Our marine research institute studies gas seeps on the continental slope and now hires a vehicle for every cruise. We need a tethered underwater ROV of our own. It must hover beside a vent, film it, catch rising bubbles and bring the gas up at seabed pressure. The sampling gear must come off so that other tools can go on.

Our own workshop builds and maintains it: two machinists and an electronics technician. One vehicle pays for no moulds or dies.

It carries instruments we own: zoom camera, scanning sonar, velocity log, CTD probe, heading sensor, gas valve pack and recovery beacons. Our leads use 7/16-20 UNF bulkheads. The existing tether is 1,700 m long and 16 mm thick, with two 6 mm² power cores, an earth and one fibre. Its termination has an eye 8 mm thick with a 20.5 mm hole.

| Need | Target or limit |
|---|---|
| Quantity | 1 a year |
| Depth | 1,500 m in seawater; housings proved at 19 MPa |
| Supply | 750 V DC, 6.5 A at the ship |
| Size without tether | 1,000 wide (laboratory door), 1,400 long, 1,200 mm high |
| Mass with payload | at most 350 kg |
| Tool payload | 30 kg |
| Station keeping | 0.5 m/s current from any side |
| Camera view | at least 50° above and below level |
| Gas | two samples of at least 0.35 litre; collector above 25 °C in 4 °C water, so hydrate cannot block it |
| Samples on deck | safe at 30 °C |
| Lifting | by the tether termination, rated 20 kN; 3 g snatch |
| Power lost | rises unaided, payload aboard |
| Changing tools | sampling gear off within an hour |
| Storage | −10 to 40 °C |
| Cost | €120,000 for purchases and material, without instruments |

The designer's answer:

**What the sea and the ship ask**

At 1,500 m the sea presses with 1,025 × 9.81 × 1,500 = 15.1 MPa. A 3 g snatch at the mass limit is 350 × 9.81 × 3 = 10.3 kN, so the termination's 20 kN governs the lifting gear. A sideways current of 0.5 m/s on a body about 1.22 × 0.855 m, with a drag coefficient of 1.5, pushes with ½ × 1,025 × 1.5 × 1.04 × 0.25 = 200 N. The tether loses 6.5 A × 10 Ω = 65 V, which leaves 685 V and 4.45 kW aboard.

**Choosing the layout**

| Question | Chosen | Alternative | Why the alternative loses |
|---|---|---|---|
| Level thrust | four thrusters at 45° | two ahead, one sideways | one gives 160 N sideways against 200 N of drag |
| Motor room | oil at sea pressure | dry, sealed shaft | the sea pushes an 11 mm shaft in with 1.4 kN, and lip seals cannot hold 15 MPa |
| Frame | polypropylene plates on aluminium beams | all aluminium | every 10 kg of aluminium needs about 10 litres more foam |
| Main housing | aluminium, 15 mm wall | titanium | stock and machining cost too much for this budget |

Foam lies on top and weight below, so roll and pitch need no drive. The sampling gear forms a sled under the core. Four M10 bolts and one inline connector free it.

The side plates stand 850 mm apart and are 20 mm thick. Polypropylene moves more than aluminium: 330 mm from the keel, a 30 K change shifts a deck by 330 × 0.000127 × 30 = 1.3 mm. Deck screws away from the keel therefore sit in slots with 2 mm of play each way.

**Six equal thrusters**

One design made six times saves drawings, set-ups and spares. Only the propellers differ: three are left-handed and three right-handed. Each has a 189 mm propeller in a duct, driven directly by a 550 W motor: 3.5 Nm at 1,500 rpm, 6.5 Nm peak. An ideal propeller of this area would give about 250 N. I count on 160 N, so the level four give 4 × 160 × 0.707 = 450 N and the upright pair 320 N.

Two 6001 bearings take the thrust. A sprung diaphragm holds the oil about 0.3 bar above the sea, and that is all the lip seals see. Rated current is 6 × 2.1 = 12.6 A against a 13 A bus, so not all six can peak together.

**Keeping the electronics dry**

The housing is 230 mm outside and 200 mm inside. Its hoop stress is 2 × 15.1 × 115² / (115² − 100²) = 124 MPa at depth and 156 MPa at proof. An 8 mm wall would see 266 MPa at proof, above the 240 MPa yield of 6061-T6.

All leads enter through the front cap, so the tube slides off without unplugging anything. The converters' 185 W goes through an aluminium spreader into two wedge shoes, which screws draw against the tube, and aft to the rear cap.

**Tilting camera and lamps together**

Lamps on the camera's own shaft always light what it sees. Two lamps hanging 115 mm below the axis need 2 × 0.44 × 9.81 × 0.115 = 1 Nm in air. With seals and leads I allow 3 Nm, and the drive is rated at 8 Nm.

A 50:1 worm turns the shaft at 15°/s. At 8 Nm the output is 2.1 W. With 40% efficiency the worm takes about 5 W from a 15 W motor. The worm's 3.6° lead holds the camera without a brake while friction stays above 0.063, which is still to be measured in oil. Pin and slot stop the tilt at ±60°.

The camera housing shrinks about 0.06 mm at depth, so two conical spring washers keep its clamp tight.

**Lifting by the tether**

A cross clevis lets the tether swing both ways above a 20 mm thick eye, welded into the lift plate. At 20 kN each 20 mm pin bends to 10,000 N × 13.25 mm / 774 mm³ = 171 MPa, under the 205 MPa yield of 316. The eye's net section, 27.5 × 20 mm, carries 36 MPa.

**Floating with and without tools**

Two floats under the deck carry the payload. Until tools are fitted, eight lead plates take their place, and one comes off for each 26 N of tool weight in water. With all lead off the lift is 8 × 26 + 37 + 15 = 260 N.

**Catching gas**

A clear funnel leads bubbles through a heated block set at 40 °C. Steel tube of 6 × 1 mm joins the valve pack to two 0.4 litre bottles. I estimate that a sample reaches 185 bar at 30 °C. Bottles and manifold are rated 207 bar, with burst discs at 196 bar.

**Materials and processes for one vehicle**

| Pieces | Material | Process | What it asks of the shape |
|---|---|---|---|
| Side plates, decks, shelves | polypropylene | routed | flat, rounded inside corners |
| Beams, posts | 6061 | sawn, drilled, tapped; post tips milled | stock sections |
| Housings, caps, thruster bodies | 6061, mostly anodised | turned, some milling | round, seats cut in few chuckings |
| Lift plate, eye | 316 | laser-cut, welded | flat plates, notched together |
| Shafts, clevis, pins | 316 | turned, some milled or ground | stepped diameters |
| Worm | 42CrMo4 | turned | relief at the thread's ends |
| Propellers | PA12 | powder-sintered | no mould for the blades |
| Ducts | PA6 | turned from tube | round section |
| Housing and payload clamps, oil boxes | acetal | milled or turned | thick walls for threads |
| Chassis, camera tray | 5052 | laser-cut, bent | one thickness |
| Buoyancy | syntactic foam | sawn, routed, painted | straight cuts from above or below |

Motors, bearings, seals, worm wheel, connectors, lamps, converters and anodes are bought.

**Leads and oil**

Sixteen connectors and the depth sensor fill the front cap. No plug fits a port of another supply voltage, and at 750 V and 300 V the side that gives power has sockets. Tether and supply join in an oil-filled box. The tilt drive has a separate oil circuit, so a leak in one leaves the other full. The tether's core hangs in a slack loop, which leaves the pull to the termination.

**Building and servicing**

1. Build, fill and bleed each thruster on the bench, nose up.
2. Hang thrusters and tilt unit from the shelves and lift plate.
3. Build the electronics on the front cap, slide on the tube and tighten the wedge shoes before closing the rear.
4. Join deck, side plates and foam, then set the core on the sled.
5. Pin the tether, fill the remaining oil circuits and trim in a tank.

Two band clamps and one plug release a thruster.

**Check against the brief**

| Target | Verdict |
|---|---|
| One a year | met: no piece needs a mould or die |
| 1,500 m, 19 MPa proof | main tube met by calculation: 156 of 240 MPa at proof, buckling only near 2 × 69,000 / 0.91 × (15 / 215)³ = 51 MPa; drilled caps to be worked out, all housings to be tested |
| Supply | not yet shown: with the bus held to 13 A, its 3.9 kW, 185 W of loss and 300 W at 24 V take 4.39 of 4.45 kW; the 24 V converter's own loss must fit in the rest, or the bus limit come down |
| Size | met: about 905 wide over bolts, 1,265 long with lamps swung up, 1,051 high at the aerial |
| Mass | to be tested: unit masses give 240 kg without payload or ballast, probably low; displacement gives 265 kg, so about 295 kg with payload |
| 30 kg payload, rising unaided | to be tested: aluminium tools leave about 77 N of lift, steel only 4 N |
| 0.5 m/s current | to be tested: 450 N estimated against 200 N on the body; each metre of tether across the current adds about 2.5 N, so its share must be worked out |
| View | met: 60° each way, though the bow bar crosses the picture when the camera is fully up; at 50° it is about 26° off centre as seen from the lens's front, and must move if the lens still sees it |
| Gas volume | met: two of 0.4 litre |
| Collector temperature | to be tested: about 47 W of loss estimated at 40 °C, 60 W fitted; not met at the funnel and the hose to the valve pack, which have no heater and need one |
| Samples on deck | to be tested: 185 bar estimated, 207 bar rated, but the discs open at 196 bar, only 6% above the estimate; gas mixture and disc tolerance must be settled first |
| Lifting | pins and eye met at 20 kN straight up; a sideways pull, which also bends the eye, and clevis, weld, lift plate and beams to be calculated, then tested |
| Tools off in an hour | to be tested: four bolts, one connector |
| Storage | decks met across the vehicle: 1.3 mm of movement in 2 mm of play; to be tested along it, where their screws have only 0.3 mm each way; met at the tilt unit, where at −10 °C the shelf between its two supports shrinks 170 × 0.000127 × 30 = 0.65 mm. A play of 0.3 mm would be 0.35 mm short, so the collar of the tilt bush is only 0.7 mm thick in its 2 mm gap, which gives 2 − 0.7 = 1.3 mm and leaves room for routing errors |
| Cost | not costed, so open until the parts list is priced; aluminium housings, sheet frame and one thruster design serve it |

Known weak spots:
- The 4 N margin with steel tools is smaller than the error in the mass estimate, and leaves out the tether's weight in water: steel tools need larger floats.
- With the camera fully up, the lamps stand about 45 mm ahead of the side plates and can be struck; they still need a guard.
- Each pylon stands in its thruster's flow and costs some thrust.
- Some beams (two at the bow, three in the sled) have no anode and rely on their anodising. Each needs one, as does the bare bow bar.
- Ballast and trim weights stand on the sled and leave with it, so a different sled needs its own trim.

design.py (build123d, millimetres) builds the pieces and their assembly, and ends with product, the parts list, where each made piece names the folder of its shop programs. Its other words: bodies: what moves as one, the first standing still; joins: how the copies of a body hold; joints: a tree, each at 0 in the pose drawn; holds_by: the pair that keeps a setting, or hand, or load; stops: copies that meet at the end of a range; couples: gears, screws, belts and cables; cables: drawn only; order: each copy with the way it comes from, and how far; show: about six seconds of the product at work; slack: loose by nature, but captive; yearly: how many are made in a year; spec: the ratings, loads, sizes and flows of such a product; drives: what moves each axis; tools: tool points with their payload; balances: it walks, flies, swims or balances. Part 1 of 5:

FILE: design.py
"""Tethered science ROV for 1,500 m: core with six thrusters and a tilting camera, on a gas-sampling sled. The bow faces -y."""
from functools import cache
from math import acos, atan, atan2, cos, degrees, hypot, pi, radians, sin, sqrt, tan

from build123d import *


# ---- Frame
WIDTH, LENGTH, HEIGHT, SLED_H, PLATE = 890, 1220, 855, 295, 20
SPAN, BOW, STERN = WIDTH - 2 * PLATE, -LENGTH / 2, LENGTH / 2
KNEE_Z, RAKE, BROW_R = 630, 16.5, 35
SLOPE_Y, SLOPE = 335, 17
WINDOW_Y, WINDOW_W, WINDOW_PITCH, WINDOW_Z, WINDOW_H, WINDOW_LEAN, WINDOW_R = -392, 225, 265, 655, 145, 18, 12
LAST_WINDOW_W, LAST_WINDOW_RIM = 165, 58
OPENING_Z, OPENING_TOP, POST_W, STERN_POST_W = 340, 605, 62, 44
SLED_WINDOW_Z, SLED_WINDOW_TOP, SLED_MULLIONS, MULLION_W = 65, 240, (-100, 295), 40
BEAM_W, BEAM_H, BEAM_SCREW_PITCH = 40, 30, 20
BEAM_TAPS, LIFT_TAPS, BOW_BEAM_L, BOW_BEAM_TAPS, STAY_BEAM_W = (-330, 0, 330), (-330, -60, 60, 330), 290, (95, 255), 60
DOWEL_D, DOWEL_HOLE, DOWEL_L, DOWEL_IN, DOWEL_RISE = 5, 5.2, 24, 12, 9  # spring pins in the beams' ends, which locate the side plates
DECK_T, SHELF_Z, DECK_Z, FLOOR_Z = 15, 650, 340, 50  # heights are those of the top faces
PANEL_GAP, PANEL_SLIDE, PANEL_FIXED = 3, 2, 60  # polypropylene works against the beams: a gap at each side, and slots with this play each way for the screws further than this from the keel
PANEL_W, PANEL_RECESS = SPAN - 2 * PANEL_GAP, (19, 5.5)  # the recess takes a large washer and the screw's head: width, depth
BOW_BEAM_Y, SHELF_BEAMS, DECK_ENDS, FLOOR_BEAMS = -435, (-150, 570), (-455, 570), (-298, 190, 570)
TOE_TAPS = (-315, -280, 280, 315)  # for tools on the sled's front; their screws stay in them
FLOOR_W, CAMERA_GAP, CAMERA_GAP_Y = 800, 132, -300
WASH_W, WASH_L, WASH_R = 220, 200, 40  # the lift thrusters' way through deck and sled floor
DRAINS, DRAIN_W, DRAIN_L, DRAIN_Y = (-270, -90, 90, 270), 40, 110, -365
SLED_POSTS, SLED_POST_W, SLED_POST_T, SLED_POST_Z, SLED_POST_L = (-345, 500), 50, 20, 10, 338
SLED_POST_TAPS, SLED_BOLT_Z = (35, 270), 318  # the sled joint, four M10
SLED_POST_PLAY, SLED_POST_TAPER, POST_ANODE_Z = 0.5, (5, 20), 100  # the posts' tips guide the core down over them
BOW_BAR_D, BOW_BAR_Y, BOW_BAR_Z = 19, -585, 828
SLED_ROD_D, SLED_ROD_Y, SLED_ROD_Z = 12, -395, 256

# ---- Lift plate and tether
LIFT_Y, LIFT_T, EYE_Z, EYE_R, LIFT_W = 165, 8, 900, 24, 800
LIFT_BOLTS, LIFT_TAB_W, LIFT_SHOULDER, NECK_TAPER, NECK_TOP, LEG_W = (-380, -150, 150, 380), 80, 790, 15, 862, 36
EYE_T, EYE_SEAT, STAY_FOOT, STAY_SLOT, STAY_SLOT_Y = 20, 800, (40, 32), 36, (-185, 225)  # the eye, its stay to the beam ahead, and their way through the foam
CLEVIS_D, CLEVIS_END, CLEVIS_SLOT, EYE_SLOT, CLEVIS_PIN_D, CROSS_PIN_AT, FORK_ROOM = 52, 22, 9, EYE_T + 1, 20, 62, 3  # two forks at right angles
PIN_HEAD, PIN_FLATS, PIN_GRIP, PIN_THREAD, PIN_THREAD_L = (30, 7), 24, CLEVIS_D + 0.4, 16, 20  # bolt-type pins: the nut seats on a shoulder, and leaves the fork free
PIN_WASHER_T, PIN_NUT_H, SPLIT_PIN_D, SPLIT_PIN_L = 3, 8, 4, 25
SPLIT_PIN_AT = PIN_GRIP + PIN_WASHER_T + PIN_NUT_H + SPLIT_PIN_D / 2 + 0.5
GRIP_AT, GRIP_SOCKET_L, GRIP_EYE_R = 135, 37, 22
GRIP_ROWS = ((0, 14, 64), (50, 34, 48), (130, 48, 42), (220, 60, 46), (320, 84, 44), (400, 104, 50), (490, 136, 44), (580, 176, 42), (660, 218, 38), (700, 241, 35), (740, 264, 32))  # z, x, diameter
TETHER_D, TAIL_X, TAIL_AT = 16, 44, (140, 240)
TAIL_LOOP = ((-10, 260, 930), (70, 320, 880), (*TAIL_AT, 870))  # the core's service loop over the stern foam stays slack wherever the clevis swings

# ---- Foam
FOAM_H, FOAM_PLAY, FOAM_BOW, FOAM_RAKE, FOAM_BEVEL, FOAM_STERN, FOAM_SLOPE_Y = 175, 0.5, -455, 6, 8, 590, 365
SCOOP_D, SCOOP_Y = 240, -435
WELL_D, ROD_L, ROD_BELOW, ROD_HOLE_D, NUT_POCKET_D, NUT_POCKET_H = 232, 200, 14, 11.5, 32, 22
BOW_RODS, STERN_RODS = ((-340, -370), (340, -370), (-85, -50), (85, -50)), ((-370, 245), (370, 245), (-110, 335), (110, 335))
FLOAT_W = 800  # two floats under the deck carry the payload, or the ballast that stands in for it
FORE_FLOAT = dict(ends=(-430, -102), height=82, slope=8, grip=49, bolt_x=340, bolt_ys=(-270, -145))  # grip: the foam left under a bolt's washer
AFT_FLOAT = dict(ends=(212, 547), height=85, slope=0, grip=69, bolt_x=300, bolt_ys=(310, 490))
FLOAT_WAY, FLOAT_KEYHOLE_D = 48, 22  # room for a lead or a nut, and for the key of a screw under the deck

# ---- Thruster: stations are measured from the duct's outlet toward the tail
THRUST_Z, VECTOR, BOW_DUCT, STERN_DUCT = 485, 45, (322, -178), (245, 455)
LIFT_DUCT_X, LIFT_SADDLE_Z = 250, 574
DUCT_D, DUCT_L, THROAT_D, OUTLET_D = 222.5, 95, 192, 203
STRUTS, STRUT_AT, STRUT_D, STRUT_FLAT, STRUT_SEAT = 4, 74, 12, 31.8, 103
STRUT_SOCKET, STRUT_COLLAR, STRUT_COLLAR_T = 1.5, 15, 2  # each strut goes in through the duct, into a socket in the nose
STRUT_AT_ROOT, DUCT_SEAT = STRUT_FLAT - STRUT_SOCKET, STRUT_SEAT - STRUT_COLLAR_T
STRUT_L = STRUT_SEAT - STRUT_AT_ROOT
PROP_AT, HUB_L, HUB_D, HUB_TIP_D, PROP_D, PROP_PITCH, BLADES, PROP_POSE = 16, 32, 60, 44, 189, 150, 3, 45
BLADE_ROWS = ((18, 30, 7), (35, 38, 6), (55, 47, 5), (75, 54, 4), (97, 58, 3))  # radius, chord, thickness
BLADE_EDGE, CONE_L, DRIVE_PIN_AT = 1.2, 14, 44
BODY_D, TUBE_BORE, SPIGOT_D, SPIGOT_L, SPIGOT_GROOVE = 85, 76, 75.94, 18, (71.5, 3.6)  # groove: root, width
TUBE_RELIEF, SPIGOT_STEP, RELIEF_L, RELIEF_CONE = 77.2, 77.14, 9, 1.6  # wider where the screws pass, so that the O-rings clear their holes
SEAL_CAP_AT, SEAL_CAP_D, SEAL_CAP_T, SEAL_PCD, SEAL_D, SEAL_W = 50, 64, 16, 48, 22, 5
SEAL_LAND, SEAL_BORE, CAP_GROOVE_AT, CAP_GROOVE = 4, 14, 1.7, (25.2, 2.5)  # the wall behind the seals, and the groove in the cap's spigot: root, width
NOSE_BLEED_AT, NOSE_BLEED_FLAT, NOSE_BLEED_WAY = SEAL_CAP_AT + 2 * SEAL_W + SEAL_LAND / 2, 30, 2  # right behind the seals, the top of the oil while the thruster is filled nose up
NOSE_AT, NOSE_D, TUBE_AT, TUBE_L, TAIL_L, DOME_L, DOME_R = SEAL_CAP_AT + SEAL_CAP_T, 70, 104, 96, 54, 32, 22
NOSE_FLATS_L, NOSE_ANODE_AT, NOSE_ANODE_SEAT = 16, 91, 34
TUBE_SCREW_IN, TUBE_SCREWS, DOME_PCD, DOME_SCALLOP = 6, 3, 77, 12
PROP_SEAT, SHAFT_TRACK, SHAFT_RAMP = 10, 11, 1.5  # the shaft steps up from propeller to seals to bearings, so that nothing is pushed over the seals' track
SHAFT_AT, BEARING_AT, STACK_L, ROTOR_D, ROTOR_BORE, ROTOR_SEAT, WAVE_H = PROP_AT, 72, 46, 46, 14, 13.95, 2
STACK_AT, TAIL_AT_Z, DOME_AT = TUBE_AT + SPIGOT_L, TUBE_AT + TUBE_L - SPIGOT_L, TUBE_AT + TUBE_L + TAIL_L
TAIL_BORE, TAIL_FLAT, SOCKET_AT, LEAD_PCD, DRIVER_D, DRIVER_PCD = 66, 40, 228, 52, 64, 54
DIAPHRAGM, DOME_DEPTH, TAIL_SPRING = dict(flange=72, bore=62, depth=2, loop=9, piston=16), 28, (40, 2.5)  # at mid-stroke; spring: outside, wire
STOP_D, STOP_L, STOP_FLOOR, STOP_HOLES, STOP_HOLE_D, STOP_PCD = 68, 16, 3, 6, 6, 36  # the cup that stops the piston short of the plug and its wires
SADDLE_AT, SADDLE_T, CLAMP_GAP, LUG_H = 158, 25, 2, 16
SADDLE_L, SADDLE_R, SADDLE_SCREWS = 60, 12, 34  # the saddle is a pylon with round edges, which lies along the flow
BAND_W, BAND_T, BAND_PITCH, BAND_SLOT, BAND_SLOT_AT = 12, 0.8, 24, 6, 54  # two band clamps pass through it
FOOT_W, FOOT_L, FOOT_T, FOOT_EDGE = 90, 110, 10, 12  # the saddle's foot on the shelf, long in the direction of thrust
SADDLE_H = SHELF_Z - DECK_T - FOOT_T - THRUST_Z

# ---- Tilt unit: X aft, Y up and Z along the bars, from the case's inner face
TILT_Y, TILT_Z, TILT_POSE, TILT_RANGE = -490, 580, 22, 60
BAR_D, BAR_X, BAR_L, ARM_X = 16, 48, 320, 360
TIE_X, TIE_DROP, TIE_W, TIE_T, LAMP_LEAD_D = 235, 11.5, 4.8, 1.2, 7  # each lamp's lead is tied under its bar
CRADLE_HALF, CRADLE_T, CRADLE_PIN_X, CRADLE_EAR, STOP_R, TILT_GAP = 66, 40, 57, 66, 28, 2
# The sea squeezes the camera housing smaller: two conical spring washers, rim to rim under the cradle's screw, keep the clamp tight
CRADLE_WASHERS, CRADLE_WASHER_T, CRADLE_SEAT_D, CRADLE_SEAT_DEPTH = 2, 1.5, 15, 0.5  # DIN 6796 M6, 2 high when free; they lie pressed flat on a spot face
CASE_T, CASE_R, CASE_DOWN, CASE_AFT, CASE_LEDGE, TILT_MOUNTS = 44, 42, 55, 80, 5, (50, 72)
CASE_UP = SHELF_Z - DECK_T - TILT_Z
MODULE, TEETH, WORM_PD, HOB_PD, WHEEL_W, WORM_L, BACKLASH, TIP_RELIEF, WORM_POSE = 1, 50, 16, 20, 10, 24, 0.2, 0.1, 160
WORM_Y, LEAD_ANGLE = -(MODULE * TEETH + WORM_PD) / 2, degrees(atan(MODULE / WORM_PD))
CAVITY_D, CAVITY_AT, COVER_SPIGOT, COVER_T, COVER_D, COVER_PCD, HUB_PIN_AT = 58, 14, 9, 8, 80, 70, 58
WORM_BEARING_X, FLANGE_W, FLANGE_T, FLANGE_SCREWS, MOTOR_PCD, CAN_D, CAN_L = 20, 44, 6, 35, 27, 42, 112
ENCODER_Y, ENCODER_Z, OIL_X, HANGER_T, BUSH_D = 20, 31, 10, 25, 22
HUB_TRACK, HUB_COLLAR, WHEEL_BORE, WHEEL_OD, WHEEL_KEY, KEY_DEPTH = 19, 28, 24, 53, (4, 10), 2.5  # key DIN 6885 A, width and length
BLEED_X, AIR_WAY_D, AIR_WAY_R, CASE_ANODE, CRADLE_ANODE, CAP_ANODE = 6, 3, 15, (62, 36), (54, 30), (0, -25)
ARM_T, ARM_W, ARM_L, ARM_EAR, ARM_TOP, SLIT = 16, 32, 70, 16, 23, 2
YOKE_T, YOKE_W, YOKE_SPAN, YOKE_PIVOT = 3, 24, 60, 45
LAMP_D, LAMP_L, LENS_D, LAMP_TOE, LAMP_DIP, SLED_ARM_X = 76, 80, 42, 33, 15, 338

# ---- Camera: z looks ahead from the tilt axis
CAMERA_D, CAMERA_BORE, CAMERA_BACK, CAMERA_FRONT, CAMERA_PCD, CAMERA_CAP_T = 90, 72, -88, 76, 81, 12  # at every tilt the glass stays behind its ring, and both behind the side frames
PORT_D, PORT_RIM_D, PORT_RIM_T, PORT_RING_L, LASER_D, LASER_AT = 66, 74, 5, 34, 20, (38, 54)
PORT_BORE, PORT_LEDGE, PORT_RELIEF = 56, 16, 0.2  # the dome's wall stands wholly on the ledge; the land outside the seal is set back, and spares the rim
CAMERA_PORTS, CAMERA_SPIGOT = ((0, 0), (-20, 17), (20, 17)), 14
TRAY_L, TRAY_W, TRAY_T, TRAY_H, TRAY_DROP, TRAY_SCREWS, MODULE_SCREWS = 112, 40, 2, 18, 24, (13, 12), (42, 97)

# ---- Main housing and its electronics
HOUSING_D, HOUSING_BORE, HOUSING_L, HOUSING_Y, HOUSING_Z = 230, 200, 460, -40, 470  # it ends ahead of the stern thrusters' jets
CAP_T, CAP_SPIGOT, CAP_PCD, CAP_SCREWS, CAP_JACKS, CAP_GROOVES = 20, 25, 215, 6, 3, (25, 34)
PORTS = {"far stern": (72, -35), "far lift": (36, -35), "power": (0, -35), "near lift": (-36, -35), "near stern": (-72, -35), "far bow": (36, -70), "depth": (0, -70), "near bow": (-36, -70),
         "far lamp": (72, 35), "camera": (36, 35), "tilt": (0, 35), "fibre": (-36, 35), "sled": (-72, 35), "sonar": (48, 69), "encoder": (16, 69), "compass": (-16, 69), "near lamp": (-48, 69)}
REAR_PORT, ANODE_X, LEAK_PROBE, LEAK_AT = 55, 55, (24, 10, 4), (0, -89)
HOUSING_CRADLES, HOUSING_CRADLE = (HOUSING_Y + 50, HOUSING_Y + 380), dict(bore=HOUSING_D, wall=15, screw=8, height=HOUSING_Z - DECK_Z, foot=110)
CHASSIS_L, CHASSIS_W, CHASSIS_T, CHASSIS_H, CHASSIS_DROP, CHASSIS_SCREW_Z, CHASSIS_SCREWS = 395, 170, 4, 34, 16, 24, (-60, 0, 60)
DISC_T, DISC_VENT_D, GROMMET_D, WIRE_HOLES = 12, 50, 20, ((200, -68), (200, 68))
SPREADER_L, SPREADER_W, SPREADER_T, SPREADER_SCREWS, GAP_PAD, EARTH_AT = 157, 120, 20, (-45, 45), (160, 50, 4), (36, 54)
SHOE_TAPER, SHOE_L, SHOE_DRAW, SHOE_SCREW, SHOE_SEAT = 4, 150, 5, 86, 5.5  # a wedge at each side of the spreader, which its screw draws aft and so against the tube
BOARD_L, BOARD_W, BOARD_T, BOARD_EDGE, SPACER_H, POWER_X, CONTROL_X = 110, 150, 1.6, 5, 6, 115, 125
BUS_BRICK, BUS_BRICKS, LOGIC_BRICK, LOGIC_BRICK_AT, BRICK_EDGE = (61, 117, 12.7), (272, 340), (58, 61, 12.7), (243, -25), 5
MUX, MUX_AT, CONTACTOR, CONTACTOR_AT = (80, 96, 12.7), (322, 0), (44, 60, 12.7), (205, 0)
RESISTOR, RESISTOR_AT = (64, 48, 12.7), (246, 34)
POWER_SOCKETS = {"far stern": (80, 58), "far lift": (80, 35), "far bow": (80, 12), "near bow": (80, -12), "near lift": (80, -35), "near stern": (80, -58),
                 "near bank": (156, -26), "far bank": (156, 0), "earth": (156, 22), "coil": (146, 65), "link": (156, 56), "line": (118, 62), "brake": (116, -37)}  # along and across the chassis
CONTROL_SOCKETS = {"far lamp": (86, 56), "camera": (86, 28), "tilt": (86, 0), "sled": (86, -56), "sonar": (102, 42), "encoder": (102, 0), "near lamp": (86, -28),
                   "compass": (116, 22), "logic": (166, -54), "multiplexer": (166, -24), "depth": (166, 6), "leak": (166, 22), "link": (166, 48), "line": (157, 68)}
DRIVER_SOCKET, HALL_SOCKET, HALL_NOTCH = (0, -19), (-10.5, -6), 9

# ---- Oil system
BOX_W, BOX_L, BOX_H, BOX_WALL, BOX_FLOOR, BOX_AT, LID_T, GASKET_T, GASKET_SET = 130, 180, 64, 15, 14, (350, 195), 12, 2, 1.6
BOX_PORT_Z, BOX_SOCKETS, BOX_TETHER, BOX_HOSE, BOX_FEET = 37, (-55, -5), 50, -30, ((0, -82), (0, 82))
COMP_W, COMP_L, COMP_BORE, COMP_DEPTH, COMP_PCD, COMP_CAN_D, COMP_CAN_L, COMP_AT, COMP_FEET = 110, 60, 78, 45, 99, 88, 110, (-290, 105), (-35, 35)
COMP_DIAPHRAGM, COMP_SPRING, COMP_BLEED_Z = dict(flange=90, bore=COMP_BORE, depth=10, loop=18, piston=40), (50, 4), 21
TILT_COMP_W, TILT_COMP_L, TILT_COMP_DEPTH, TILT_COMP_AT, TILT_COMP_FEET, TILT_COMP_PORTS = 86, 50, 13, (378, 16), (9, 29), 42  # the tilt drive's own, with a thruster's diaphragm, piston and spring

# ---- Top units
SONAR_AT, SONAR_D, SONAR_H, SONAR_HEAD_D, SONAR_HEAD_H, SONAR_PCD = (-165, -335), 70, 195, 52, 55, 54
COMPASS_AT, COMPASS_H = (165, -335), 160  # in a well of the foam, far from the power parts, on a foot like the sonar's
GUARD_D, GUARD_H, GUARD_COLLAR, GUARD_CAP, GUARD_WINDOW, GUARD_POSE = 88, 88, 18, 12, 48, 75
BEACON_X, BEACON_Y, BEACON_Z, BEACON_D, BEACON_CLAMP_T, BEACON_SCREWS, AERIAL_L = 383, -525, 790, 42, 25, 28, 185
INLINE_AT, INLINE_D, INLINE_L, CLIP_REACH, SLED_LEAD_HOLE = (411, 562, 495), 26, 90, 26, (378, 532)

# ---- Sled payload
LOG_AT, LOG_D, LOG_H, LOG_PCD = (-250, -190), 120, 190, 140
PACK_AT, PACK_D, PACK_L, PACK_PCD, PACK_CRADLES = (-160, 20, 150), 170, 290, 100, (-110, 90)
PACK_CRADLE = dict(bore=PACK_D, wall=15, screw=8, height=PACK_AT[2] - FLOOR_Z, foot=80)
FUNNEL_AT, FUNNEL_D, FUNNEL_H, FUNNEL_PCD, HEATER_D, HEATER_H, HEATER_PCD, HEATER_X = (40, -190), 150, 80, 170, 56, 50, 38, 20
HEATER_GROOVE = 45.6, 51.2, 1.55  # inside, outside, depth
JACKET_D, JACKET_TOP, FUNNEL_CAMERA_X = 86, 10, 240
RACKS, RACK_Z, CTD_X, CTD_D, CTD_L, BOTTLES, BOTTLE_D, BOTTLE_L, RACK_SCREWS, RACK_FEET = (270, 470), 110, -215, 83, 420, (-80, 15), 50, 300, (-285, -140, 70), (-265, 50)
WEIGHT, WEIGHT_X, WEIGHTS = (20, 130, 25), 355, (230, 365, 500)  # they leave about 15 N of lift, so that the vehicle rises when its power fails
BALLAST, BALLAST_AT, BALLAST_STACK, BALLAST_BOLTS = (74, 140, 25), (303, 184), 4, 90  # it comes off as payload goes on, a plate for each 26 N of weight in water
GAS_D, GAS_WALL, GAS_BEND_R, GAS_RISE, GAS_SOCKET, UNION_H = 6, 1, 15, 290, 12, 18  # the steel lines from valve pack to bottles

# ---- Standard parts. Bulkhead connectors and sensor ports are 7/16-20 UNF.
UNF, SLEEVE_THREAD, SUPPLY_SLEEVE, PLUG_L, LEAD_IN, BEND_R = 11.11, 16, 20, 52, 0.5, 1.5
PITCH, SLEEVE_PITCH = {3: 0.5, 4: 0.7, 5: 0.8, 6: 1, 8: 1.25, 10: 1.5, 16: 2, 24: 1.5, UNF: 1.27}, 1.5
CORE = {3: 2.5, 4: 3.3, 5: 4.2, 6: 5, 8: 6.8, 10: 8.5, 24: 22.5, UNF: 9.9}
CLEAR = {3: 3.4, 4: 4.5, 5: 5.5, 6: 6.6, 8: 9, 10: 11}
HEAD = {3: 5.5, 4: 7, 5: 8.5, 6: 10, 8: 13, 10: 16}  # across a cap screw's head
FLATS, NUT_H = {5: 8, 8: 13, 10: 16, 16: 24}, {5: (4.7, 6.2), 8: (6.8, 9.2), 10: (8.4, 11.4)}
KEY = {3: 2.5, 4: 3, 5: 4, 6: 5, 8: 6, 10: 8}
BEARINGS = {688: (8, 10.6, 16, 5), 6000: (10, 15.1, 26, 8), 6001: (12, 17.1, 28, 8), 6800: (10, 12.9, 19, 5), 6804: (20, 23.8, 32, 7)}  # bore, inner ring, outside, width
JOURNAL_D, SHAFT_SEAT, HUB_SEAT, HUB_BORE, WORM_NOSE_BORE = 10.01, 12.01, 20.01, 31.99, 15.99  # tight bearing seats, k5 and N7
WORM_BORE, TAIL_SEAT, THRUST_SEAT, WORM_NOSE = 19.02, 26.02, 28.01, 7.98  # sliding ones, H7 and f6: no ring is pressed in through its balls
END_PLAY = 0.1  # left where a cover shuts in a bearing or a glass
ANODES = {"Anode": (40, 14), "Small anode": (25, 10), "Nose anode": (20, 10)}  # diameter, height

UP, DOWN, AFT, FORE, NEAR, FAR = (0, 0, 1), (0, 0, -1), (0, 1, 0), (0, -1, 0), (1, 0, 0), (-1, 0, 0)
ON, UNDER, SIDES = (Align.CENTER, Align.CENTER, Align.MIN), (Align.CENTER, Align.CENTER, Align.MAX), (-1, 1)


# ---- Sketches, places and holes that many pieces share
def outline(*corners):
    """A sketch through corners (x, y); a third value rounds that corner, or breaks it if negative."""
    points = [c[:2] for c in corners]
    turning = sum(a[0] * b[1] - a[1] * b[0] for a, b in zip(points, points[1:] + points[:1]))
    with BuildSketch() as shape:
        Polygon(*(points if turning > 0 else points[::-1]), align=None)
        for x, y, size in (c for c in corners if len(c) > 2):
            corner = shape.vertices().sort_by_distance((x, y))[0]
            fillet(corner, size) if size > 0 else chamfer(corner, -size)
    return shape.sketch


def section(*corners):
    """The half section of a turned piece, from corners (diameter, z)."""
    return Plane.XZ * outline(*[(d / 2, *rest) for d, *rest in corners])


def groove(d, z, root, width):
    """The corners of a seal groove in a diameter d, with z rising."""
    return (d, z), (root, z), (root, z + width), (d, z + width)


def spot(x, y, z, way=UP, across=None):
    """A place whose own z points along way."""
    return Location(Plane((x, y, z), x_dir=across, z_dir=way))


def circle(count, pcd, z, start=0, way=UP):
    return [Rot(0, 0, start + k * 360 / count) * spot(pcd / 2, 0, z, way) for k in range(count)]


def spokes(count, radius, z, start=0):
    return circle(count, 2 * radius, z, start, NEAR)


def drilled(d, depth):
    Cylinder(d / 2, depth, align=UNDER, mode=Mode.SUBTRACT)


def tapped(d, depth, pilot=None):
    """A blind thread, with its core hole three pitches deeper unless stated."""
    drilled(d, depth)
    drilled(CORE[d], pilot or depth + 3 * PITCH[d])


def countersunk(d, depth):
    drilled(CLEAR[d], depth)
    Cone(0, 1.12 * d, 1.12 * d, align=UNDER, mode=Mode.SUBTRACT)
    Cylinder(1.12 * d, 1, align=ON, mode=Mode.SUBTRACT)


def counterbored(d, depth, room):
    """A clearance hole from the head's seat down, with room for the head above it."""
    drilled(CLEAR[d], depth)
    Cylinder((HEAD[d] + 0.5 + 0.5 * (d > 3)) / 2, room, align=ON, mode=Mode.SUBTRACT)


def panel_slots(screws):
    return [(x, y) for x, y in screws if abs(x) > PANEL_FIXED]


def panel_seats(screws):
    """Recessed holes for a panel's screws: round near the keel, slots across it further out."""
    for width, depth in (PANEL_RECESS, (CLEAR[6], DECK_T)):
        with BuildSketch() as seats:
            for screw in screws:
                with Locations(screw):
                    SlotCenterToCenter(2 * PANEL_SLIDE, width) if screw in panel_slots(screws) else Circle(width / 2)
        extrude(seats.sketch, -depth, mode=Mode.SUBTRACT)


def face_groove(inside, outside, depth, z):
    """A seal's groove from z upward."""
    revolve(section((inside, z), (outside, z), (outside, z + depth), (inside, z + depth)), mode=Mode.SUBTRACT)


def rims(builder, d, z):
    return [e for e in builder.edges().filter_by(GeomType.CIRCLE) if abs(2 * e.radius - d) < 0.01 and abs(e.arc_center.Z - z) < 0.01]


def rake_y(z):
    return BOW + (KNEE_Z - z) * tan(radians(RAKE))


def slope_z(y):
    return HEIGHT - (y - SLOPE_Y) * tan(radians(SLOPE))


def thruster_mount(centre, way, foot):
    """A thruster's frame: z from the outlet to the tail, y toward the saddle's foot."""
    return spot(*(Vector(centre) - Vector(way) * DUCT_L / 2), way, Vector(foot).cross(Vector(way)))


def clamp_reach(clamp):
    """From a clamp's axis to its screws."""
    return clamp["bore"] / 2 + clamp["wall"] + 1.5 * clamp["screw"]


def float_bolts(sizes):
    return [(s * sizes["bolt_x"], y) for s in SIDES for y in sizes["bolt_ys"]]


def corners_of(size, edge):
    return [(sx * (size[0] / 2 - edge), sy * (size[1] / 2 - edge)) for sx, sy in ((-1, -1), (1, 1), (-1, 1), (1, -1))]


SHELF_BEAM_Z, DECK_BEAM_Z, FLOOR_BEAM_Z = (z - DECK_T - BEAM_H / 2 for z in (SHELF_Z, DECK_Z, FLOOR_Z))
LIFT_BEAMS = [LIFT_Y + s * (LIFT_T + BEAM_W) / 2 for s in SIDES]
DECK_BEAMS, HANGER_BOLTS = (DECK_ENDS[0], LIFT_BEAMS[1], DECK_ENDS[1]), LIFT_BOLTS[1:3]
LIFT_DUCT_Y = LIFT_Y - LIFT_T / 2 - SADDLE_H
SIDE_WAY, FORE_WAY = sin(radians(VECTOR)), -cos(radians(VECTOR))
MOUNTS = [*[thruster_mount((s * BOW_DUCT[0], BOW_DUCT[1], THRUST_Z), (-s * SIDE_WAY, FORE_WAY, 0), UP) for s in SIDES],
          *[thruster_mount((s * STERN_DUCT[0], STERN_DUCT[1], THRUST_Z), (s * SIDE_WAY, FORE_WAY, 0), UP) for s in SIDES],
          *[thruster_mount((s * LIFT_DUCT_X, LIFT_DUCT_Y, LIFT_SADDLE_Z + SADDLE_AT - DUCT_L / 2), DOWN, AFT) for s in SIDES]]
THRUSTERS = [mount * Rot(0, 0, turn) for mount, turn in zip(MOUNTS, (0, 0, 0, 0, -45, 45))]
SADDLE_FEET = [mount * Pos(0, SADDLE_H, SADDLE_AT + s * SADDLE_SCREWS / 2) for mount in MOUNTS for s in SIDES]
FOOT_PLATES = [mount * spot(0, SADDLE_H + FOOT_T, SADDLE_AT, AFT, NEAR) for mount in MOUNTS[:4]]
FOOT_HOLES = corners_of((FOOT_W, FOOT_L), FOOT_EDGE)
FOOT_BOLTS = [tuple((plate * Pos(x, y)).position)[:2] for plate in FOOT_PLATES for x, y in FOOT_HOLES]

CORE_SCREWS = [(y + s * BEAM_SCREW_PITCH / 2, z) for z, beams in ((SHELF_BEAM_Z, (BOW_BEAM_Y, *LIFT_BEAMS, *SHELF_BEAMS)), (DECK_BEAM_Z, DECK_BEAMS)) for y in beams for s in SIDES] + [(BOW_BAR_Y, BOW_BAR_Z)]
SLED_SCREWS = [(y + s * BEAM_SCREW_PITCH / 2, FLOOR_BEAM_Z) for y in FLOOR_BEAMS for s in SIDES] + [(y, z) for y in SLED_POSTS for z in SLED_POST_TAPS]
CORE_DOWELS = [(y, z + DOWEL_RISE) for z, beams in ((SHELF_BEAM_Z, SHELF_BEAMS), (DECK_BEAM_Z, DECK_ENDS)) for y in beams]
SLED_DOWELS = [(y, FLOOR_BEAM_Z + DOWEL_RISE) for y in FLOOR_BEAMS]
BEACON_HOLES = [(BEACON_Y + s * BEACON_SCREWS / 2, BEACON_Z + BEACON_CLAMP_T / 2) for s in SIDES]
BOW_SHELF_SCREWS = [(s * (SPAN / 2 - x), BOW_BEAM_Y) for s in SIDES for x in BOW_BEAM_TAPS] + [(x, y) for y in (SHELF_BEAMS[0], LIFT_BEAMS[0]) for x in LIFT_TAPS]
STERN_SHELF_SCREWS = [(x, LIFT_BEAMS[1]) for x in LIFT_TAPS] + [(x, SHELF_BEAMS[1]) for x in BEAM_TAPS]
TILT_SCREWS = [(x, TILT_Y + y) for x in (CRADLE_HALF + TILT_GAP + CASE_T / 2, -CRADLE_HALF - TILT_GAP - HANGER_T / 2) for y in TILT_MOUNTS]
DECK_SCREWS = [(x, y) for y in DECK_ENDS for x in BEAM_TAPS] + [(x, DECK_BEAMS[1]) for x in LIFT_TAPS]
FLOOR_SCREWS = [(x, y) for y in FLOOR_BEAMS for x in BEAM_TAPS]
HOUSING_FEET = [(s * HOUSING_CRADLE["foot"], y) for y in HOUSING_CRADLES for s in SIDES]
OIL_FEET = [(BOX_AT[0] + x, BOX_AT[1] + y) for x, y in BOX_FEET] + [(COMP_AT[0] + x, COMP_AT[1] + COMP_L / 2) for x in COMP_FEET] + [(TILT_COMP_AT[0], TILT_COMP_AT[1] + y) for y in TILT_COMP_FEET]
PAYLOAD_FEET = [(x, PACK_AT[1] + s * PACK_CRADLE["foot"]) for x in PACK_CRADLES for s in SIDES] + [(x, y) for y in RACKS for x in RACK_FEET]
WEIGHT_SPOTS = [(s * WEIGHT_X, y) for s in SIDES for y in WEIGHTS]
BALLAST_SPOTS = [(s * BALLAST_AT[0], BALLAST_AT[1]) for s in SIDES]
BALLAST_STUDS = [(x, y + s * BALLAST_BOLTS / 2) for x, y in BALLAST_SPOTS for s in SIDES]
LID_SCREWS = [(x * (BOX_W - BOX_WALL) / 2, y * (BOX_L - BOX_WALL) / 2) for x in SIDES for y in (-1, -0.35, 0.35, 1)] + [(0, s * (BOX_L - BOX_WALL) / 2) for s in SIDES]
BOARD_HOLES = corners_of((BOARD_L, BOARD_W), BOARD_EDGE) + [(BOARD_EDGE - BOARD_L / 2, 0), (BOARD_L / 2 - BOARD_EDGE, 0)]
SPREADER_X = CHASSIS_L - SPREADER_L / 2
CHASSIS_BOARDS = [spot(POWER_X, 0, -SPACER_H, DOWN, NEAR), spot(CONTROL_X, 0, CHASSIS_T + SPACER_H)]
CHASSIS_UNITS = [*[(spot(x, 0, -SPREADER_T, DOWN, NEAR), BUS_BRICK) for x in BUS_BRICKS], (spot(*CONTACTOR_AT, 0, DOWN, NEAR), CONTACTOR),
                 (spot(*LOGIC_BRICK_AT, CHASSIS_T), LOGIC_BRICK), (spot(*MUX_AT, CHASSIS_T), MUX), (spot(*RESISTOR_AT, CHASSIS_T), RESISTOR)]
UNIT_SCREWS = [place * Pos(x, y, size[2]) for place, size in CHASSIS_UNITS for x, y in corners_of(size, BRICK_EDGE)[:2]]
BRICK_SCREWS = 2 * len(BUS_BRICKS)  # the first of these go into the spreader, the rest into the chassis
BOARD_SCREWS = [place * Pos(x, y, BOARD_T) for place in CHASSIS_BOARDS for x, y in BOARD_HOLES]


# ---- Frame pieces. Side plates lie with x aft and y up; decks have their top face at z = 0.
def make_side_frame():
    top = WINDOW_Z + WINDOW_H
    last = WINDOW_Y + 3 * WINDOW_PITCH
    with BuildPart() as frame:
        extrude(outline((rake_y(SLED_H), SLED_H), (STERN, SLED_H), (STERN, slope_z(STERN), 20), (SLOPE_Y, HEIGHT, 60), (BOW, HEIGHT, BROW_R), (BOW, KNEE_Z, 60)), PLATE)
        for y in (WINDOW_Y + k * WINDOW_PITCH for k in range(3)):
            extrude(outline((y, WINDOW_Z, WINDOW_R), (y + WINDOW_W, WINDOW_Z, WINDOW_R), (y + WINDOW_W - WINDOW_LEAN, top, WINDOW_R), (y - WINDOW_LEAN, top, WINDOW_R)), PLATE, mode=Mode.SUBTRACT)
        fore, aft = last - 0.8 * WINDOW_LEAN, last + LAST_WINDOW_W - 0.6 * WINDOW_LEAN
        extrude(outline((last, WINDOW_Z, WINDOW_R), (last + LAST_WINDOW_W, WINDOW_Z, WINDOW_R), (aft, slope_z(aft) - LAST_WINDOW_RIM, WINDOW_R), (fore, slope_z(fore) - LAST_WINDOW_RIM, WINDOW_R)), PLATE, mode=Mode.SUBTRACT)
        extrude(outline((rake_y(OPENING_Z) + POST_W, OPENING_Z, WINDOW_R), (STERN - STERN_POST_W, OPENING_Z, WINDOW_R), (STERN - STERN_POST_W, OPENING_TOP, WINDOW_R), (rake_y(OPENING_TOP) + POST_W, OPENING_TOP, WINDOW_R)), PLATE, mode=Mode.SUBTRACT)
        for size, holes in ((8, CORE_SCREWS), (10, [(y, SLED_BOLT_Z) for y in SLED_POSTS]), (6, BEACON_HOLES), (5, [(INLINE_AT[1] + CLIP_REACH, INLINE_AT[2])])):
            with Locations(*holes):
                Hole(CLEAR[size] / 2)
        with Locations(*CORE_DOWELS):
            Hole(DOWEL_HOLE / 2)
    return frame.part


def make_sled_side():
    low, high = SLED_WINDOW_Z, SLED_WINDOW_TOP
    fronts = [(rake_y(low) + POST_W, rake_y(high) + POST_W), *[(y + MULLION_W / 2,) * 2 for y in SLED_MULLIONS]]
    backs = [*[y - MULLION_W / 2 for y in SLED_MULLIONS], STERN - STERN_POST_W]
    with BuildPart() as side:
        extrude(outline((rake_y(0), 0, 10), (STERN, 0, 10), (STERN, SLED_H), (rake_y(SLED_H), SLED_H)), PLATE)
        for (foot, head), back in zip(fronts, backs):
            extrude(outline((foot, low, WINDOW_R), (back, low, WINDOW_R), (back, high, WINDOW_R), (head, high, WINDOW_R)), PLATE, mode=Mode.SUBTRACT)
        with Locations(*SLED_SCREWS):
            Hole(CLEAR[8] / 2)
        with Locations((SLED_ROD_Y, SLED_ROD_Z)):
            Hole(CLEAR[6] / 2)
        with Locations(*SLED_DOWELS):
            Hole(DOWEL_HOLE / 2)
    return side.part


def beam(length, ends, taps, bolts=(), width=BEAM_W, dowels=False):
    with BuildPart() as bar:
        Box(length, width, BEAM_H)
        with Locations(*[spot(end * length / 2, s * BEAM_SCREW_PITCH / 2, 0, (end, 0, 0)) for end in ends for s in SIDES]):
            tapped(8, 22)
        if dowels:
            with Locations(*[spot(end * length / 2, 0, DOWEL_RISE, (end, 0, 0)) for end in ends]):
                drilled(DOWEL_D, DOWEL_IN)
        with Locations(*[(x, 0) for x in taps]):
            Hole(6 / 2)
        for x in bolts:
            with Locations(spot(x, BEAM_W / 2, 0, AFT)):
                drilled(CLEAR[10], BEAM_W)
    return bar.part


@cache
def make_cross_beam():
    return beam(SPAN, SIDES, BEAM_TAPS, dowels=True)


def make_toe_beam():
    with BuildPart() as bar:
        add(make_cross_beam())
        with Locations(*[spot(x, -BEAM_W / 2, 0, FORE) for x in TOE_TAPS]):
            tapped(6, 14)
    return bar.part


def make_lift_beam():
    return beam(SPAN, SIDES, LIFT_TAPS, LIFT_BOLTS)


def make_stay_beam():
    with BuildPart() as bar:
        add(beam(SPAN, SIDES, LIFT_TAPS, width=STAY_BEAM_W, dowels=True))
        Hole(CLEAR[10] / 2)
    return bar.part


def make_bow_beam():
    return beam(BOW_BEAM_L, [1], [BOW_BEAM_L / 2 - x for x in BOW_BEAM_TAPS])


def post_tip():
    """The outer face above the sled's side, as corners (x, z): set back, then tapered."""
    face, end, (taper, length) = SLED_POST_T / 2 - SLED_POST_PLAY, SLED_POST_Z + SLED_POST_L - SLED_H, SLED_POST_TAPER
    return (0, face), (end - length, face), (end, face - taper)


def make_sled_post():
    """Lies with x up, from the top of the sled's side."""
    ((_, face), knee, tip), run_out = post_tip(), 10
    with BuildPart() as post:
        with Locations((SLED_POST_Z - SLED_H, 0)):
            Box(SLED_POST_L, SLED_POST_W, SLED_POST_T, align=(Align.MIN, Align.CENTER, Align.CENTER))
        extrude(Plane.XZ * outline((-run_out, 2 * SLED_POST_T), (-run_out, face, run_out), knee, tip, (tip[0], 2 * SLED_POST_T)), SLED_POST_W, both=True, mode=Mode.SUBTRACT)
        for size, heights in ((8, SLED_POST_TAPS), (10, [SLED_BOLT_Z]), (6, [POST_ANODE_Z])):
            with Locations(*[(z - SLED_H, 0) for z in heights]):
                Hole(size / 2)
    return post.part


def tie_bar(d, thread):
    with BuildPart() as bar:
        Cylinder(d / 2, SPAN)
        with Locations(spot(0, 0, SPAN / 2), spot(0, 0, -SPAN / 2, DOWN)):
            tapped(thread, 22)
    return bar.part


def make_bow_bar():
    return tie_bar(BOW_BAR_D, 8)


def make_sled_rod():
    return tie_bar(SLED_ROD_D, 6)


def stay_way():
    with BuildSketch() as way:
        with Locations((0, sum(STAY_SLOT_Y) / 2)):
            SlotOverall(STAY_SLOT_Y[1] - STAY_SLOT_Y[0], STAY_SLOT, rotation=90)
    return way.sketch


def make_bow_shelf():
    half, gap, aft = PANEL_W / 2, CAMERA_GAP / 2, LIFT_Y - LIFT_T / 2 - FOAM_PLAY
    with BuildPart() as shelf:
        extrude(outline((-half, FOAM_BOW), (-gap, FOAM_BOW, 5), (-gap, CAMERA_GAP_Y, 20), (gap, CAMERA_GAP_Y, 20), (gap, FOAM_BOW, 5), (half, FOAM_BOW), (half, aft), (-half, aft)), -DECK_T)
        extrude(stay_way(), -DECK_T, mode=Mode.SUBTRACT)
        with Locations(*[(s * LIFT_DUCT_X, LIFT_DUCT_Y) for s in SIDES]):
            Hole(WELL_D / 2)
        panel_seats(BOW_SHELF_SCREWS)
        with Locations(*TILT_SCREWS):
            countersunk(6, DECK_T)
        with Locations(*FOOT_BOLTS[:8]):
            countersunk(8, DECK_T)
        with Locations(*BOW_RODS):
            Hole(CLEAR[8] / 2)
        with Locations(SONAR_AT, COMPASS_AT):
            Hole(30 / 2)
            with Locations(*circle(3, SONAR_PCD, 0)):
                Hole(CLEAR[5] / 2)
    return shelf.part


def make_stern_shelf():
    half, fore = PANEL_W / 2, LIFT_Y + LIFT_T / 2 + FOAM_PLAY
    with BuildPart() as shelf:
        extrude(outline((-half, fore), (half, fore), (half, FOAM_STERN), (-half, FOAM_STERN)), -DECK_T)
        panel_seats(STERN_SHELF_SCREWS)
        with Locations(*FOOT_BOLTS[8:]):
            countersunk(8, DECK_T)
        with Locations(*STERN_RODS):
            Hole(CLEAR[8] / 2)
        with Locations(TAIL_AT):
            Hole(40 / 2)
    return shelf.part


def wash_ways():
    with BuildSketch() as ways:
        with Locations(*[(s * LIFT_DUCT_X, 0) for s in SIDES]):
            RectangleRounded(WASH_W, WASH_L, WASH_R)
    return ways.sketch


def make_deck():
    half, fore, aft = PANEL_W / 2, DECK_BEAMS[0] - BEAM_W / 2, DECK_BEAMS[-1] + BEAM_W / 2
    inner, reach = half - SLED_POST_T, SLED_POST_W / 2 + 8
    edge = [(half, fore), *[c for y in SLED_POSTS for c in ((half, y - reach), (inner, y - reach, 7), (inner, y + reach, 7), (half, y + reach))], (half, aft)]
    with BuildPart() as deck:
        extrude(outline(*edge, *[(-x, *rest) for x, *rest in edge[::-1]]), -DECK_T)
        with BuildSketch():
            add(wash_ways())
            with Locations(*[(x, DRAIN_Y) for x in DRAINS]):
                SlotOverall(DRAIN_L, DRAIN_W, rotation=90)
            with Locations(SLED_LEAD_HOLE):
                Circle(30 / 2)
            with Locations(*[(x, LIFT_Y) for x in HANGER_BOLTS]):
                SlotOverall(LEG_W + 12, 2 * LIFT_T)
        extrude(amount=-DECK_T, mode=Mode.SUBTRACT)
        panel_seats(DECK_SCREWS)
        with Locations(*HOUSING_FEET, *OIL_FEET, *float_bolts(FORE_FLOAT), *float_bolts(AFT_FLOAT)):
            Hole(CLEAR[8] / 2)
    return deck.part


def make_sled_floor():
    half, fore, aft = FLOOR_W / 2, FLOOR_BEAMS[0] - BEAM_W / 2, FLOOR_BEAMS[-1] + BEAM_W / 2
    with BuildPart() as floor:
        extrude(outline((-half, fore, 10), (half, fore, 10), (half, aft, 10), (-half, aft, 10)), -DECK_T)
        extrude(wash_ways(), -DECK_T, mode=Mode.SUBTRACT)
        panel_seats(FLOOR_SCREWS)
        with Locations(*PAYLOAD_FEET):
            Hole(CLEAR[8] / 2)
        with Locations(*BALLAST_STUDS):
            Hole(8 / 2)
        with Locations(*WEIGHT_SPOTS, (FUNNEL_CAMERA_X, FUNNEL_AT[1])):
            Hole(6 / 2)
        for centre, opening, pcd in ((LOG_AT, LOG_D + 2, LOG_PCD), (FUNNEL_AT, FUNNEL_D, FUNNEL_PCD)):
            with Locations(centre):
                Hole(opening / 2)
                with Locations(*circle(4, pcd, 0, 45)):
                    Hole(6 / 2)
    return floor.part


def neck_half(z):
    """Half the width of lift plate and lift eye, which taper alike toward the pin."""
    return EYE_R / cos(radians(NECK_TAPER)) + (EYE_Z - z) * tan(radians(NECK_TAPER))


def make_lift_plate():
    """Lies with y up; carries the eye's pull to the lift beams and, by its legs, to the deck's middle beam; the two lift thrusters sit on its tabs."""
    half, low, tab, out = LIFT_W / 2, SHELF_BEAM_Z - BEAM_H / 2, LIFT_SADDLE_Z - SADDLE_L / 2 - 2, LIFT_TAB_W / 2
    leg, sole, notch = [HANGER_BOLTS[1] + s * LEG_W / 2 for s in SIDES], DECK_BEAM_Z - LEG_W / 2, EYE_T / 2 + 0.2
    edge = [(leg[0], low, 8), (leg[0], sole, 12), (leg[1], sole, 12), (leg[1], low, 8), (LIFT_DUCT_X - out, low, 8), (LIFT_DUCT_X - out, tab, 8), (LIFT_DUCT_X + out, tab, 8), (LIFT_DUCT_X + out, low, 8),
            (half, low, 5), (half, SHELF_Z + 10, 10), (neck_half(LIFT_SHOULDER), LIFT_SHOULDER, 20), (neck_half(NECK_TOP), NECK_TOP, 8), (notch, NECK_TOP), (notch, EYE_SEAT)]
    with BuildPart() as plate:
        extrude(outline(*edge, *[(-x, *rest) for x, *rest in edge[::-1]]), LIFT_T)
        for s in SIDES:
            extrude(outline((s * EYE_R, SHELF_Z, 12), (s * (half - 80), SHELF_Z, 12), (s * EYE_R, LIFT_SHOULDER - 30, 12)), LIFT_T, mode=Mode.SUBTRACT)
        with Locations(*[(x, SHELF_BEAM_Z) for x in LIFT_BOLTS], *[(x, DECK_BEAM_Z) for x in HANGER_BOLTS]):
            Hole(CLEAR[10] / 2)
        with Locations(*[(foot.position.X, foot.position.Z) for foot in SADDLE_FEET[8:]]):
            Hole(CLEAR[8] / 2)
    return plate.part


def eye_outline():
    apex, brow, heel, sole = EYE_Z + EYE_R / sin(radians(NECK_TAPER)), EYE_Z - 15, EYE_SEAT + 40, SHELF_Z - DECK_T
    toe, instep = (SHELF_BEAMS[0] + s * STAY_FOOT[0] / 2 for s in SIDES)
    return outline((toe, sole), (instep, sole), (instep, sole + 20, 12), (LIFT_Y - 70, EYE_SEAT, 40), (LIFT_Y + 20, EYE_SEAT, 5), (LIFT_Y + neck_half(heel), heel, 20), (LIFT_Y, apex, EYE_R),
                   (LIFT_Y - neck_half(brow), brow, 20), (toe, sole + STAY_FOOT[1], 10))


def make_lift_eye():
    """Lies with x aft and y up, welded into the lift plate's notch; its stay takes the fore-and-aft pull to the stay beam."""
    with BuildPart() as eye:
        extrude(eye_outline(), EYE_T)
        with Locations((LIFT_Y, EYE_Z)):
            Hole((CLEVIS_PIN_D + 0.5) / 2)
        with Locations(spot(SHELF_BEAMS[0], SHELF_Z - DECK_T, EYE_T / 2, FORE)):
            tapped(10, 21)
    return eye.part

def make_tether_clevis():
    with BuildPart() as clevis:
        revolve(section((0, -CLEVIS_END), (CLEVIS_D, -CLEVIS_END, -4), (CLEVIS_D, CROSS_PIN_AT + CLEVIS_END, -4), (0, CROSS_PIN_AT + CLEVIS_END)))
        with Locations((0, 0, EYE_R + FORK_ROOM)):
            Box(CLEVIS_D, EYE_SLOT, CLEVIS_D, align=UNDER, mode=Mode.SUBTRACT)
        with Locations((0, 0, CROSS_PIN_AT - GRIP_EYE_R - FORK_ROOM)):
            Box(CLEVIS_SLOT, CLEVIS_D, CLEVIS_D, align=ON, mode=Mode.SUBTRACT)
        with Locations(spot(0, CLEVIS_D / 2, 0, AFT), spot(CLEVIS_D / 2, 0, CROSS_PIN_AT, NEAR)):
            drilled(CLEVIS_PIN_D, CLEVIS_D)
    return clevis.part


def clevis_pin_blank():
    (head, high), d, relief, end = PIN_HEAD, CLEVIS_PIN_D - 0.1, PIN_THREAD - 3, PIN_GRIP + PIN_THREAD_L
    return section((0, -high), (head, -high, -1), (head, 0), (d, 0), (d, PIN_GRIP, -0.3), (relief, PIN_GRIP), (relief, PIN_GRIP + PIN_WASHER_T), (PIN_THREAD, PIN_GRIP + PIN_WASHER_T), (PIN_THREAD, end, -1.3), (0, end))


def make_clevis_pin():
    """It stays elastic to 24 kN, more than the termination above it is rated for."""
    with BuildPart() as pin:
        revolve(clevis_pin_blank())
        with PolarLocations(PIN_FLATS / 2, 2):
            Box(10, PIN_HEAD[0], PIN_HEAD[1], align=(Align.MIN, Align.CENTER, Align.MAX), mode=Mode.SUBTRACT)
        with Locations(spot(PIN_THREAD / 2, 0, SPLIT_PIN_AT, NEAR)):
            drilled(SPLIT_PIN_D, PIN_THREAD)
    return pin.part


def rod_holes(rods):
    with Locations(*[(x, y, FOAM_H) for x, y in rods]):
        drilled(ROD_HOLE_D, FOAM_H)
        drilled(NUT_POCKET_D, NUT_POCKET_H)


FOAM_ENDS, FOAM_BROW = [LIFT_Y + s * (LIFT_T / 2 + FOAM_PLAY) for s in SIDES], FOAM_BOW + (FOAM_H - FOAM_BEVEL) * tan(radians(FOAM_RAKE))
BOW_FOAM = (FOAM_BOW, 0), (FOAM_ENDS[0], 0), (FOAM_ENDS[0], FOAM_H), (FOAM_BROW + FOAM_BEVEL, FOAM_H), (FOAM_BROW, FOAM_H - FOAM_BEVEL)
STERN_FOAM = (FOAM_ENDS[1], 0), (FOAM_STERN, 0), (FOAM_STERN, FOAM_H - (FOAM_STERN - FOAM_SLOPE_Y) * tan(radians(SLOPE))), (FOAM_SLOPE_Y, FOAM_H), (FOAM_ENDS[1], FOAM_H)


def scoop_outline():
    with BuildSketch() as scoop:
        with Locations((0, SCOOP_Y - SCOOP_D / 8)):
            SlotCenterToCenter(SCOOP_D / 4, SCOOP_D, rotation=90)
    return scoop.sketch


def make_bow_foam():
    with BuildPart() as foam:
        extrude(Plane.YZ * outline(*BOW_FOAM), SPAN / 2 - FOAM_PLAY, both=True)
        with BuildSketch():
            add(scoop_outline())
            add(stay_way())
            with Locations(*[(s * LIFT_DUCT_X, LIFT_DUCT_Y) for s in SIDES]):
                Circle(WELL_D / 2)
            with Locations(SONAR_AT, COMPASS_AT):
                Circle(SONAR_D / 2 + 1)
        extrude(amount=FOAM_H, mode=Mode.SUBTRACT)
        rod_holes(BOW_RODS)
    return foam.part


def make_stern_foam():
    with BuildPart() as foam:
        extrude(Plane.YZ * outline(*STERN_FOAM), SPAN / 2 - FOAM_PLAY, both=True)
        extrude(stay_way(), FOAM_H, mode=Mode.SUBTRACT)
        with Locations(TAIL_AT):
            Hole(40 / 2)
        rod_holes(STERN_RODS)
    return foam.part


def notches(*spans):
    """Slots along the keel, from (x, y, to y)."""
    with BuildSketch() as slots:
        for x, start, end in spans:
            with Locations((x, (start + end) / 2)):
                SlotCenterToCenter(abs(end - start), FLOAT_WAY, rotation=90)
    return slots.sketch


def fore_float_ways():
    """Under the deck's drains, and over the log's plug."""
    return notches(*[(x, DRAIN_Y + (DRAIN_L - DRAIN_W) / 2, FORE_FLOAT["ends"][0]) for x in DRAINS], (*LOG_AT, FORE_FLOAT["ends"][1]))


def aft_float_ways():
    """Behind the hanger bolts' nuts, and round the sled's lead."""
    fore, aft = AFT_FLOAT["ends"]
    return notches(*[(x, fore, fore - FLOAT_WAY / 2) for x in HANGER_BOLTS], (*SLED_LEAD_HOLE, aft))


def deck_float(sizes, ways):
    """It has its top face at z = 0."""
    (fore, aft), height = sizes["ends"], sizes["height"]
    rise = (aft - fore) * tan(radians(sizes["slope"]))
    with BuildPart() as block:
        extrude(Plane.YZ * outline((fore, 0), (fore, rise - height), (aft, -height), (aft, 0)), FLOAT_W / 2, both=True)
        extrude(ways, -height, mode=Mode.SUBTRACT)
        with Locations(*[(x, y, -sizes["grip"]) for x, y in float_bolts(sizes)]):
            drilled(NUT_POCKET_D, height)
            Hole(ROD_HOLE_D / 2)
        for foot in (foot for foot in HOUSING_FEET + OIL_FEET if fore < foot[1] < aft):
            with Locations(foot):
                Hole(FLOAT_KEYHOLE_D / 2)
    return block.part


def make_fore_float():
    return deck_float(FORE_FLOAT, fore_float_ways())


def make_aft_float():
    return deck_float(AFT_FLOAT, aft_float_ways())


# ---- Thruster pieces
def make_duct():
    with BuildPart() as duct:
        revolve(section((OUTLET_D - 6, 0), (OUTLET_D, 0), (DUCT_D, DUCT_L - 9, 30), (DUCT_D, DUCT_L, 4), (THROAT_D + 12, DUCT_L, 4), (THROAT_D, DUCT_L - 11, 10), (THROAT_D, PROP_AT, 60)))
        with Locations(*spokes(STRUTS, DUCT_SEAT, STRUT_AT)):
            drilled(STRUT_D, 10)
            Cylinder((STRUT_COLLAR + 1) / 2, 12, align=ON, mode=Mode.SUBTRACT)
    return duct.part


def make_strut():
    shank, neck = STRUT_D - 0.1, STRUT_L - STRUT_COLLAR_T
    with BuildPart() as strut:
        revolve(section((CLEAR[5], 0), (shank, 0, -0.4), (shank, neck), (STRUT_COLLAR, neck), (STRUT_COLLAR, STRUT_L), (CLEAR[5], STRUT_L)))
    return strut.part


def blade_section(chord, thick):
    """Two arcs with blunt edges: it works alike ahead and astern."""
    x, y = chord / 2, BLADE_EDGE / 2
    with BuildSketch() as face:
        with BuildLine():
            ThreePointArc((x, y), (0, thick / 2), (-x, y))
            Line((-x, y), (-x, -y))
            ThreePointArc((-x, -y), (0, -thick / 2), (x, -y))
            Line((x, -y), (x, y))
        make_face()
    return face.sketch


@cache
def make_right_propeller():
    with BuildPart() as blade:
        for radius, chord, thick in BLADE_ROWS:
            with BuildSketch(Plane.YZ.offset(radius)):
                with Locations((0, HUB_L / 2)):
                    add(blade_section(chord, thick), rotation=degrees(atan(PROP_PITCH / (2 * pi * radius))))
        loft()
        Cylinder(PROP_D / 2, HUB_L, align=ON, mode=Mode.INTERSECT)
    with BuildPart() as propeller:
        revolve(section((PROP_SEAT + 0.3, 0), (HUB_TIP_D, 0), (HUB_D, HUB_L), (PROP_SEAT + 0.3, HUB_L, -0.5)))
        with PolarLocations(0, BLADES):
            add(blade.part)
        with Locations((0, 0, DRIVE_PIN_AT - PROP_AT - 2.3)):
            Box(25, 4.4, HUB_L, align=ON, mode=Mode.SUBTRACT)
    return propeller.part


def make_left_propeller():
    with BuildPart() as propeller:
        add(make_right_propeller())
        mirror(about=Plane.XZ, mode=Mode.REPLACE)
    return propeller.part
